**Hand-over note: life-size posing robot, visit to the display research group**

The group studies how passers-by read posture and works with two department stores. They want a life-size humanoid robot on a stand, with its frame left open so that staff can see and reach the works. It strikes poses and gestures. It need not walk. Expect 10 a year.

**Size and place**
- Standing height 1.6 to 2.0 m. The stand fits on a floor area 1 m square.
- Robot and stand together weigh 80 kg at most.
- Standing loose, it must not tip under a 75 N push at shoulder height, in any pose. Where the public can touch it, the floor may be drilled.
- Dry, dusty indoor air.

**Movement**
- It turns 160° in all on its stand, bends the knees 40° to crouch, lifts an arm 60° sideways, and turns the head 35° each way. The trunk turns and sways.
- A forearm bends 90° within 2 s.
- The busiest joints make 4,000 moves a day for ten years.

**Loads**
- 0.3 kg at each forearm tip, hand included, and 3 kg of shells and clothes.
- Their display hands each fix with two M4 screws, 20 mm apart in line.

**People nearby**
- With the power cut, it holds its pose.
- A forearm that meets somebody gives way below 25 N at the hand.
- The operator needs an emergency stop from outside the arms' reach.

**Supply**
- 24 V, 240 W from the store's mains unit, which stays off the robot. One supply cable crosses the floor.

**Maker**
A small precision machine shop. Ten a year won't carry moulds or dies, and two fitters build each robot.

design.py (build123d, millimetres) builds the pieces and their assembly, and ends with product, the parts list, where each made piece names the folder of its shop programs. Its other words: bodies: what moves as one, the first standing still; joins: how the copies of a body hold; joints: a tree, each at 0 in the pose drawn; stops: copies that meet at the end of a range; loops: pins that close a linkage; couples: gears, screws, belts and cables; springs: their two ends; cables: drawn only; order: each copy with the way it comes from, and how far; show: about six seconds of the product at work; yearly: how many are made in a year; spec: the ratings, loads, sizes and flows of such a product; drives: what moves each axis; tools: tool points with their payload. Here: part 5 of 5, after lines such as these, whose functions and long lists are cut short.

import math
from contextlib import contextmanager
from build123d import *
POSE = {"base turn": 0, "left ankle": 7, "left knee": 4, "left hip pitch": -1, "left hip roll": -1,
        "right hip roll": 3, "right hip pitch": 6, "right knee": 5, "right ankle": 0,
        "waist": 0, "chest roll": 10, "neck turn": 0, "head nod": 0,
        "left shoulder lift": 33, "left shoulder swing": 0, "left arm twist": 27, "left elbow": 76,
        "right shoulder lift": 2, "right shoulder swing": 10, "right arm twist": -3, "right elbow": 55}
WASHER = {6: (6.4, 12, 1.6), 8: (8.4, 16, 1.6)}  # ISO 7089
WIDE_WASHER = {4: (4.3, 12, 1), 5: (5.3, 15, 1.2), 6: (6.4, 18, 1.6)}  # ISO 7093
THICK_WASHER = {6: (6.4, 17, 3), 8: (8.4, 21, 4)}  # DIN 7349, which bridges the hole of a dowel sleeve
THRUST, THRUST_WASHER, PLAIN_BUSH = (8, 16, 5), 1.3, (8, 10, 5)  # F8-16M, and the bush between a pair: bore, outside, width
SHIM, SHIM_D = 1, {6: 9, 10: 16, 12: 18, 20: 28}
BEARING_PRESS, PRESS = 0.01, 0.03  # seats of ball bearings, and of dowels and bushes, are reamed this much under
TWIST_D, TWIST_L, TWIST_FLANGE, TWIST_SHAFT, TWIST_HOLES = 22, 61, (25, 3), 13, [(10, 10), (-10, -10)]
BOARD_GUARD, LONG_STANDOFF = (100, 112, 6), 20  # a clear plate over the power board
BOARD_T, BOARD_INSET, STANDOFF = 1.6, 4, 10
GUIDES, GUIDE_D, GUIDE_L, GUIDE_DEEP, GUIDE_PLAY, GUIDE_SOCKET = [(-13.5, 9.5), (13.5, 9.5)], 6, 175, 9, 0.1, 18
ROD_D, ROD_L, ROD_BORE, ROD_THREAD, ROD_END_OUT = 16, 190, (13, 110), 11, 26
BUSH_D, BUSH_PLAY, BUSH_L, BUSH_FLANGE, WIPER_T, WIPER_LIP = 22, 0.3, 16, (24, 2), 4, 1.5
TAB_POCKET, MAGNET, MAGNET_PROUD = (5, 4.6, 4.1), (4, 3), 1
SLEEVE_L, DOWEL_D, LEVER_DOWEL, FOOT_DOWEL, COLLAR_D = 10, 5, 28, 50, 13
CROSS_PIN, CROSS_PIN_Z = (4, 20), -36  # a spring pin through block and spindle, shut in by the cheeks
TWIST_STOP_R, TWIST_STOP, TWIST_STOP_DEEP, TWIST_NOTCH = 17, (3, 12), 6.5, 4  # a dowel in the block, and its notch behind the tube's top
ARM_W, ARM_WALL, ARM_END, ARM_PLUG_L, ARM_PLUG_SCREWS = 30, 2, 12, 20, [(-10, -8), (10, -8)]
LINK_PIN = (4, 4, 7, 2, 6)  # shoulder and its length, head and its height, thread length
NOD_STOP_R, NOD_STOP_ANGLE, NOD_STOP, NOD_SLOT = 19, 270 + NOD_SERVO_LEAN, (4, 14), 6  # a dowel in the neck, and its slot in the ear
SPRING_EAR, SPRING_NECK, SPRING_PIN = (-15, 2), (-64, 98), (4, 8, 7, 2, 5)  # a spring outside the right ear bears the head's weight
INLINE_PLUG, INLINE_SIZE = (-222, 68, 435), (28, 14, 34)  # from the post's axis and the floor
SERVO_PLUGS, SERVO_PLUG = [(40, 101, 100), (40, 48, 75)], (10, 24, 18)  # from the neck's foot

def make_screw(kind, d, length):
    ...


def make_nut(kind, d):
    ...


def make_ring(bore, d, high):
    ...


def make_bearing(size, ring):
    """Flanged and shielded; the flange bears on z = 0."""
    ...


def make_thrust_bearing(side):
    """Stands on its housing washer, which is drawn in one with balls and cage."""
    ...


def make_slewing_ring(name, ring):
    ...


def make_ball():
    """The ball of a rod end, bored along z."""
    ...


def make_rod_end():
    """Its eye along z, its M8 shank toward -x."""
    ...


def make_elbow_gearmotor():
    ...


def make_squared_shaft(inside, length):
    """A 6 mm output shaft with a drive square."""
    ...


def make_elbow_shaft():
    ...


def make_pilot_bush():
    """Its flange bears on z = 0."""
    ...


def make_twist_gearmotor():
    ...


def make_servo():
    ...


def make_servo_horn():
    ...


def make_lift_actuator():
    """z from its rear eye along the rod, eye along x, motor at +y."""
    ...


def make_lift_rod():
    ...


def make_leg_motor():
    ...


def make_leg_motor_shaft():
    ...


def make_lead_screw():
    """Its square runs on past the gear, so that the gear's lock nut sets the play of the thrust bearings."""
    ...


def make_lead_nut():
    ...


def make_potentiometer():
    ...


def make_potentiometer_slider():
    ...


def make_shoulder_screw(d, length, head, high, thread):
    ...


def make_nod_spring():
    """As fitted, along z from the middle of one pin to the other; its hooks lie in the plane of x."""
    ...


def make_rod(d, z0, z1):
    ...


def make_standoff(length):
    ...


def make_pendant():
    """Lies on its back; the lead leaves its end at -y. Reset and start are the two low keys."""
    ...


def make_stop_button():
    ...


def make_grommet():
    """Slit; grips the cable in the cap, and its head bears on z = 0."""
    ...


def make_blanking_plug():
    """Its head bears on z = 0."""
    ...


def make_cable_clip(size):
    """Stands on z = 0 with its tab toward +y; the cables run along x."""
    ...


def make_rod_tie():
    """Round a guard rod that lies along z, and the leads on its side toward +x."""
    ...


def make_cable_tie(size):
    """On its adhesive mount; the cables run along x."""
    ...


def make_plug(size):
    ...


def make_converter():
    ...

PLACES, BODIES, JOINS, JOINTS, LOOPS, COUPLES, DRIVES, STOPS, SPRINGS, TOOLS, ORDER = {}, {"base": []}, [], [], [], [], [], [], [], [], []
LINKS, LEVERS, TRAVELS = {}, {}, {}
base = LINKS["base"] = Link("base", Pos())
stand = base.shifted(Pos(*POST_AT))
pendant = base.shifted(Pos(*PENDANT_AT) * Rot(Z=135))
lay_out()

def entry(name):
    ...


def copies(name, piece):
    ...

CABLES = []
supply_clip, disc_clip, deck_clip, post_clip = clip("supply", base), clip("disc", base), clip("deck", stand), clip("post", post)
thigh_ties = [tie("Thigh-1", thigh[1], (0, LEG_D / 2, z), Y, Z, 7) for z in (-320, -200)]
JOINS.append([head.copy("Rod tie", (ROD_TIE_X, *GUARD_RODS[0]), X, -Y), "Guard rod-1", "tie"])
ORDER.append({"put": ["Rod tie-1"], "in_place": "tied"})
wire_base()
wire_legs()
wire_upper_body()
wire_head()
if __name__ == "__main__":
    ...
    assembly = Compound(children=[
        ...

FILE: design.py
        *copies("Pendant", make_pendant()),  # Pendant
        *copies("Stop button", make_stop_button()),  # Stop button
        *copies("Standoff", make_standoff(STANDOFF)),  # Standoff
        *copies("Long standoff", make_standoff(LONG_STANDOFF)),  # Long standoff
        *copies("Stroke potentiometer", make_potentiometer()),  # Stroke potentiometer
        *copies("Potentiometer slider", make_potentiometer_slider()),  # Potentiometer slider
        *copies("Rod wiper", make_ring(ROD_D - 0.3, BUSH_D + 0.4, WIPER_T)),  # Rod wiper
        *copies("Plain bush", make_ring(PLAIN_BUSH[0] + 0.03, PLAIN_BUSH[1] + PRESS, PLAIN_BUSH[2])),  # Plain bush
        *copies("Thrust bearing race", make_thrust_bearing("housing")),  # Thrust bearing race
        *copies("Thrust bearing washer", make_thrust_bearing("shaft")),  # Thrust bearing washer
        *copies("Leg motor", make_leg_motor()),  # Leg motor
        *copies("Leg motor shaft", make_leg_motor_shaft()),  # Leg motor shaft
        *copies("Lead nut", make_lead_nut()),  # Lead nut
        *copies("Lead screw", make_lead_screw()),  # Lead screw
        *copies("Guide rod", make_rod(GUIDE_D, 0, GUIDE_L)),  # Guide rod
        *copies("Grommet", make_grommet()),  # Grommet
        *copies("Blanking plug", make_blanking_plug()),  # Blanking plug
        *copies("Magnet", make_rod(MAGNET[0], 0, MAGNET[1])),  # Magnet
        *copies("Rod end", make_rod_end()),  # Rod end
        *copies("Rod end ball", make_ball()),  # Rod end ball
        *copies("Stance motor", make_leg_motor()),  # Stance motor
        *copies("Stance motor shaft", make_leg_motor_shaft()),  # Stance motor shaft
        *copies("Bearing F6001 outer", make_bearing("F6001", "outer")),  # Bearing F6001 outer
        *copies("Bearing F6001 inner", make_bearing("F6001", "inner")),  # Bearing F6001 inner
        *copies("Bearing F6900 outer", make_bearing("F6900", "outer")),  # Bearing F6900 outer
        *copies("Bearing F6900 inner", make_bearing("F6900", "inner")),  # Bearing F6900 inner
        *copies("Thick washer M8", make_ring(*THICK_WASHER[8])),  # Thick washer M8
        *copies("Thick washer M6", make_ring(*THICK_WASHER[6])),  # Thick washer M6
        *copies("Wide washer M6", make_ring(*WIDE_WASHER[6])),  # Wide washer M6
        *copies("Wide washer M5", make_ring(*WIDE_WASHER[5])),  # Wide washer M5
        *copies("Shim 10", make_ring(10.1, SHIM_D[10], SHIM)),  # Shim 10
        *copies("Waist ring outer", make_slewing_ring("Waist ring", "outer")),  # Waist ring outer
        *copies("Waist ring inner", make_slewing_ring("Waist ring", "inner")),  # Waist ring inner
        *copies("Bearing F6804 outer", make_bearing("F6804", "outer")),  # Bearing F6804 outer
        *copies("Bearing F6804 inner", make_bearing("F6804", "inner")),  # Bearing F6804 inner
        *copies("Head servo", make_servo()),  # Head servo
        *copies("Head servo horn", make_servo_horn()),  # Head servo horn
        *copies("Bearing F686 outer", make_bearing("F686", "outer")),  # Bearing F686 outer
        *copies("Bearing F686 inner", make_bearing("F686", "inner")),  # Bearing F686 inner
        *copies("Lift actuator", make_lift_actuator()),  # Lift actuator
        *copies("Lift actuator rod", make_lift_rod()),  # Lift actuator rod
        *copies("Lever dowel", make_rod(DOWEL_D, 0, LEVER_DOWEL)),  # Lever dowel
        *copies("Shim 6", make_ring(6.1, SHIM_D[6], SHIM)),  # Shim 6
        *copies("Foot dowel", make_rod(DOWEL_D, 0, FOOT_DOWEL)),  # Foot dowel
        *copies("Wide washer M4", make_ring(*WIDE_WASHER[4])),  # Wide washer M4
        *copies("Bearing F6801 outer", make_bearing("F6801", "outer")),  # Bearing F6801 outer
        *copies("Bearing F6801 inner", make_bearing("F6801", "inner")),  # Bearing F6801 inner
        *copies("Twist gearmotor", make_twist_gearmotor()),  # Twist gearmotor
        *copies("Twist gearmotor shaft", make_squared_shaft(12, TWIST_SHAFT)),  # Twist gearmotor shaft
        *copies("Elbow gearmotor", make_elbow_gearmotor()),  # Elbow gearmotor
        *copies("Elbow gearmotor shaft", make_elbow_shaft()),  # Elbow gearmotor shaft
        *copies("Pilot bush", make_pilot_bush()),  # Pilot bush
        *copies("Elbow stop", make_rod(DOWEL_D, 0, ARM_W)),  # Elbow stop
        *copies("Link pin", make_shoulder_screw(*LINK_PIN)),  # Link pin
        *copies("Twist stop", make_rod(TWIST_STOP[0], 0, TWIST_STOP[1])),  # Twist stop
        *copies("Cross pin", make_ring(CROSS_PIN[0] - 1.6, CROSS_PIN[0] + 0.04, CROSS_PIN[1])),  # Cross pin
        *copies("Shim 12", make_ring(12.1, SHIM_D[12], SHIM)),  # Shim 12
        *copies("Converter", make_converter()),  # Converter
        *copies("Shim 20", make_ring(20.1, SHIM_D[20], SHIM)),  # Shim 20
        *copies("Nod stop", make_rod(NOD_STOP[0], 0, NOD_STOP[1])),  # Nod stop
        *copies("Nod spring", make_nod_spring()),  # Nod spring
        *copies("Spring anchor", make_shoulder_screw(*SPRING_PIN)),  # Spring anchor
        *copies("Inline plug", make_plug(INLINE_SIZE)),  # Inline plug
        *copies("Servo plug", make_plug(SERVO_PLUG)),  # Servo plug
        *copies("Cable tie 7", make_cable_tie(7)),  # Cable tie 7
        *copies("Cable tie 9", make_cable_tie(9)),  # Cable tie 9
        *copies("Cable tie 8", make_cable_tie(8)),  # Cable tie 8
        *copies("Rod tie", make_rod_tie()),  # Rod tie
        *copies("Cable clip 4", make_cable_clip(4)),  # Cable clip 4
        *copies("Cable clip 7", make_cable_clip(7)),  # Cable clip 7
        *copies("Cable clip 16", make_cable_clip(16)),  # Cable clip 16
        *copies("Cable clip 18", make_cable_clip(18)),  # Cable clip 18
        *copies("Cable clip 19", make_cable_clip(19)),  # Cable clip 19
        *copies("Button screw M3x5", make_screw("Button screw", 3, 5)),  # Button screw M3x5
        *copies("Button screw M3x6", make_screw("Button screw", 3, 6)),  # Button screw M3x6
        *copies("Button screw M3x8", make_screw("Button screw", 3, 8)),  # Button screw M3x8
        *copies("Button screw M3x10", make_screw("Button screw", 3, 10)),  # Button screw M3x10
        *copies("Button screw M3x12", make_screw("Button screw", 3, 12)),  # Button screw M3x12
        *copies("Button screw M4x8", make_screw("Button screw", 4, 8)),  # Button screw M4x8
        *copies("Button screw M4x10", make_screw("Button screw", 4, 10)),  # Button screw M4x10
        *copies("Button screw M4x12", make_screw("Button screw", 4, 12)),  # Button screw M4x12
        *copies("Button screw M4x16", make_screw("Button screw", 4, 16)),  # Button screw M4x16
        *copies("Button screw M4x20", make_screw("Button screw", 4, 20)),  # Button screw M4x20
        *copies("Button screw M4x40", make_screw("Button screw", 4, 40)),  # Button screw M4x40
        *copies("Button screw M5x10", make_screw("Button screw", 5, 10)),  # Button screw M5x10
        *copies("Button screw M5x12", make_screw("Button screw", 5, 12)),  # Button screw M5x12
        *copies("Button screw M5x14", make_screw("Button screw", 5, 14)),  # Button screw M5x14
        *copies("Button screw M5x16", make_screw("Button screw", 5, 16)),  # Button screw M5x16
        *copies("Button screw M6x12", make_screw("Button screw", 6, 12)),  # Button screw M6x12
        *copies("Button screw M6x25", make_screw("Button screw", 6, 25)),  # Button screw M6x25
        *copies("Button screw M8x35", make_screw("Button screw", 8, 35)),  # Button screw M8x35
        *copies("Button screw M8x80", make_screw("Button screw", 8, 80)),  # Button screw M8x80
        *copies("Button screw M8x90", make_screw("Button screw", 8, 90)),  # Button screw M8x90
        *copies("Cap screw M2.5x8", make_screw("Cap screw", 2.5, 8)),  # Cap screw M2.5x8
        *copies("Cap screw M3x12", make_screw("Cap screw", 3, 12)),  # Cap screw M3x12
        *copies("Cap screw M3x18", make_screw("Cap screw", 3, 18)),  # Cap screw M3x18
        *copies("Cap screw M3x28", make_screw("Cap screw", 3, 28)),  # Cap screw M3x28
        *copies("Cap screw M5x16", make_screw("Cap screw", 5, 16)),  # Cap screw M5x16
        *copies("Cap screw M5x20", make_screw("Cap screw", 5, 20)),  # Cap screw M5x20
        *copies("Cap screw M5x25", make_screw("Cap screw", 5, 25)),  # Cap screw M5x25
        *copies("Cap screw M5x35", make_screw("Cap screw", 5, 35)),  # Cap screw M5x35
        *copies("Cap screw M6x35", make_screw("Cap screw", 6, 35)),  # Cap screw M6x35
        *copies("Cap screw M8x100", make_screw("Cap screw", 8, 100)),  # Cap screw M8x100
        *copies("Cap screw M8x140", make_screw("Cap screw", 8, 140)),  # Cap screw M8x140
        *copies("Set screw M3x4", make_screw("Set screw", 3, 4)),  # Set screw M3x4
        *copies("Set screw M4x4", make_screw("Set screw", 4, 4)),  # Set screw M4x4
        *copies("Set screw M4x10", make_screw("Set screw", 4, 10)),  # Set screw M4x10
        *copies("Sunk screw M3x14", make_screw("Sunk screw", 3, 14)),  # Sunk screw M3x14
        *copies("Sunk screw M4x12", make_screw("Sunk screw", 4, 12)),  # Sunk screw M4x12
        *copies("Sunk screw M5x16", make_screw("Sunk screw", 5, 16)),  # Sunk screw M5x16
        *copies("Sunk screw M8x35", make_screw("Sunk screw", 8, 35)),  # Sunk screw M8x35
        *copies("Lock nut M4", make_nut("Lock nut", 4)),  # Lock nut M4
        *copies("Lock nut M5", make_nut("Lock nut", 5)),  # Lock nut M5
        *copies("Lock nut M6", make_nut("Lock nut", 6)),  # Lock nut M6
        *copies("Lock nut M8", make_nut("Lock nut", 8)),  # Lock nut M8
        *copies("Nut M3", make_nut("Nut", 3)),  # Nut M3
        *copies("Thin nut M8", make_nut("Thin nut", 8)),  # Thin nut M8
        *copies("Washer M6", make_ring(*WASHER[6])),  # Washer M6
        *copies("Washer M8", make_ring(*WASHER[8])),  # Washer M8
    ])

product = {
    "name": "Mannequin robot",
    "yearly": 10,
    "pieces": {name: entry(name) for name in PLACES},

    # The controller keeps 2 degrees off the stops, lifts an arm at least as far as the chest rolls toward it, and keeps the legs' rolls from crossing the feet.
    # It works out the free right sole's height from the six leg angles, and bars any pose or move that brings it under 65 mm from the floor:
    # the guard over the power board stands 52 mm high. For a full crouch it draws the right leg up first.
    "bodies": BODIES, "joins": JOINS, "joints": JOINTS, "stops": STOPS, "springs": SPRINGS, "loops": LOOPS, "couples": COUPLES, "drives": DRIVES, "tools": TOOLS,
    "order": ORDER,
    # Supply: 24 V 10 A from an outside unit, by the floor cable and the inline plug to the power board's inlet and its 10 A fuse; power cores of 1.5 mm2.
    # The floor cable is clamped to the disc, and the feed from the plug to the post. Those cores end in 12 A MSTB screw plugs, which take 0.2 to 2.5 mm2.
    # Logic rail, 24 V 0.5 A: through a 1 A fuse and along the bus cable; each board makes its own 5 V from it.
    # Motor rail, 24 V 9 A: through a 16 A relay, a soft-start transistor and a shunt, all on the power board.
    # Braking: a chopper there puts 1.65 ohms (430 W) across the motor rail above 26.6 V, also after a stop, with a 1500 W suppressor behind it.
    # Stop, on the pendant's seven-core lead: one contact drops the relay, the other shuts the transistor, so either cuts the drives.
    # Reset only latches the relay, without load. The power board reads the rail behind relay and transistor, and won't arm if either has stuck.
    # Every board reads the motor rail and drops its set points when it fails; nothing moves again until the start key is pressed.
    # The bridges chop, so the supply gives only the power that is used. The shunt reads the sum, and above 8 A the controller slows all axes alike.
    # Servo rail, 6 V 3 A: the converter in the head, fed from the motor rail through a 2 A fuse on the control board.
    # Bus cable (both rails, ground, RS-485): power board, driver board, left arm board, right arm board, control board; from the driver board on, 1 mm2 in VH plugs.
    # Power board: a bridge limited to 1.36 A for the base turn motor. Its angle sensor makes 1.94 turns in the range, and the sector switch tells which.
    # Driver board: six 40 mohm bridges limited to 3.58 A (0.5 W each), on 5 A Micro-Fit sockets.
    # It reads each bridge's current every 0.5 ms. An axis that draws 0.35 A (120 N at a 19:1 drive) more than its pose and ramp ask stops and backs off by 5 degrees;
    # the free right leg thus trips near 0.6 A. With the power off, a 2.5 mm key in the motor's shaft winds a drive back.
    # A grey cable (2 x 0.5 + 4 x 0.14 mm2) goes to each hip, knee and roll drive for its motor, stroke sensor and two Hall end switches; the strip's GH plug takes 0.14 mm2.
    # The strip holds END low while all is well. A tripped switch, or a broken END, 5 V or ground core, lets it rise, and that shuts the bridge without the processor.
    # A stroke reading that doesn't follow the motor's voltage and current stops its axis too.
    # Left arm board, in the head: left lift, swing, twist and elbow, and the waist. Right arm board: the same on the right, and the chest roll.
    # Their bridges are limited to 0.24 to 1.36 A, to suit each motor; each six-core cable carries a motor and its sensor.
    # Waist, chest roll, swings, elbows, lifts and legs read their angles at power-up; the twists count from their stops, which they find at the start.
    # A broken position core reads below any real position, and stops its axis.
    # Control board: the orange leads to the nod and neck turn servos, and the red serial lead from the inline plug.
    # It reads both servos' angles before it gives them torque, and starts from there at 20 degrees a second.
    # There are no brakes: worms and screws lock themselves, the twists' gears hold, and a spring bears the head between the nod's stops.
    # An elbow slips at 15 N on the hand; its sensor follows the forearm, so the controller still knows its angle.
    "cables": CABLES,
    "show": [
        {"move": {"base turn": -15, "waist": 20, "chest roll": -18, "neck turn": 35, "head nod": 12, "right shoulder lift": 45, "right elbow": 40,
                  "right arm twist": 30, "left shoulder lift": -22, "left elbow": -55, "right hip pitch": 15, "right knee": 25}, "seconds": 2.2},
        {"move": {"base turn": 15, "waist": -20, "chest roll": -4, "neck turn": -35, "head nod": -12, "right shoulder lift": 12, "right shoulder swing": 50,
                  "right elbow": -30, "left shoulder lift": 20, "left shoulder swing": 55, "left arm twist": -45, "left elbow": 15, "right hip pitch": -4, "right knee": 12,
                  "right hip roll": 5, "left hip roll": -3, "left knee": 8, "left hip pitch": 8}, "seconds": 2.6},
        {"move": {name: 0 for name in POSE if "ankle" not in name}, "seconds": 1.6}],
    "spec": {"grams": 70000,
             "size": [None, None, 1773], "volts": 24, "watts": 240},
}
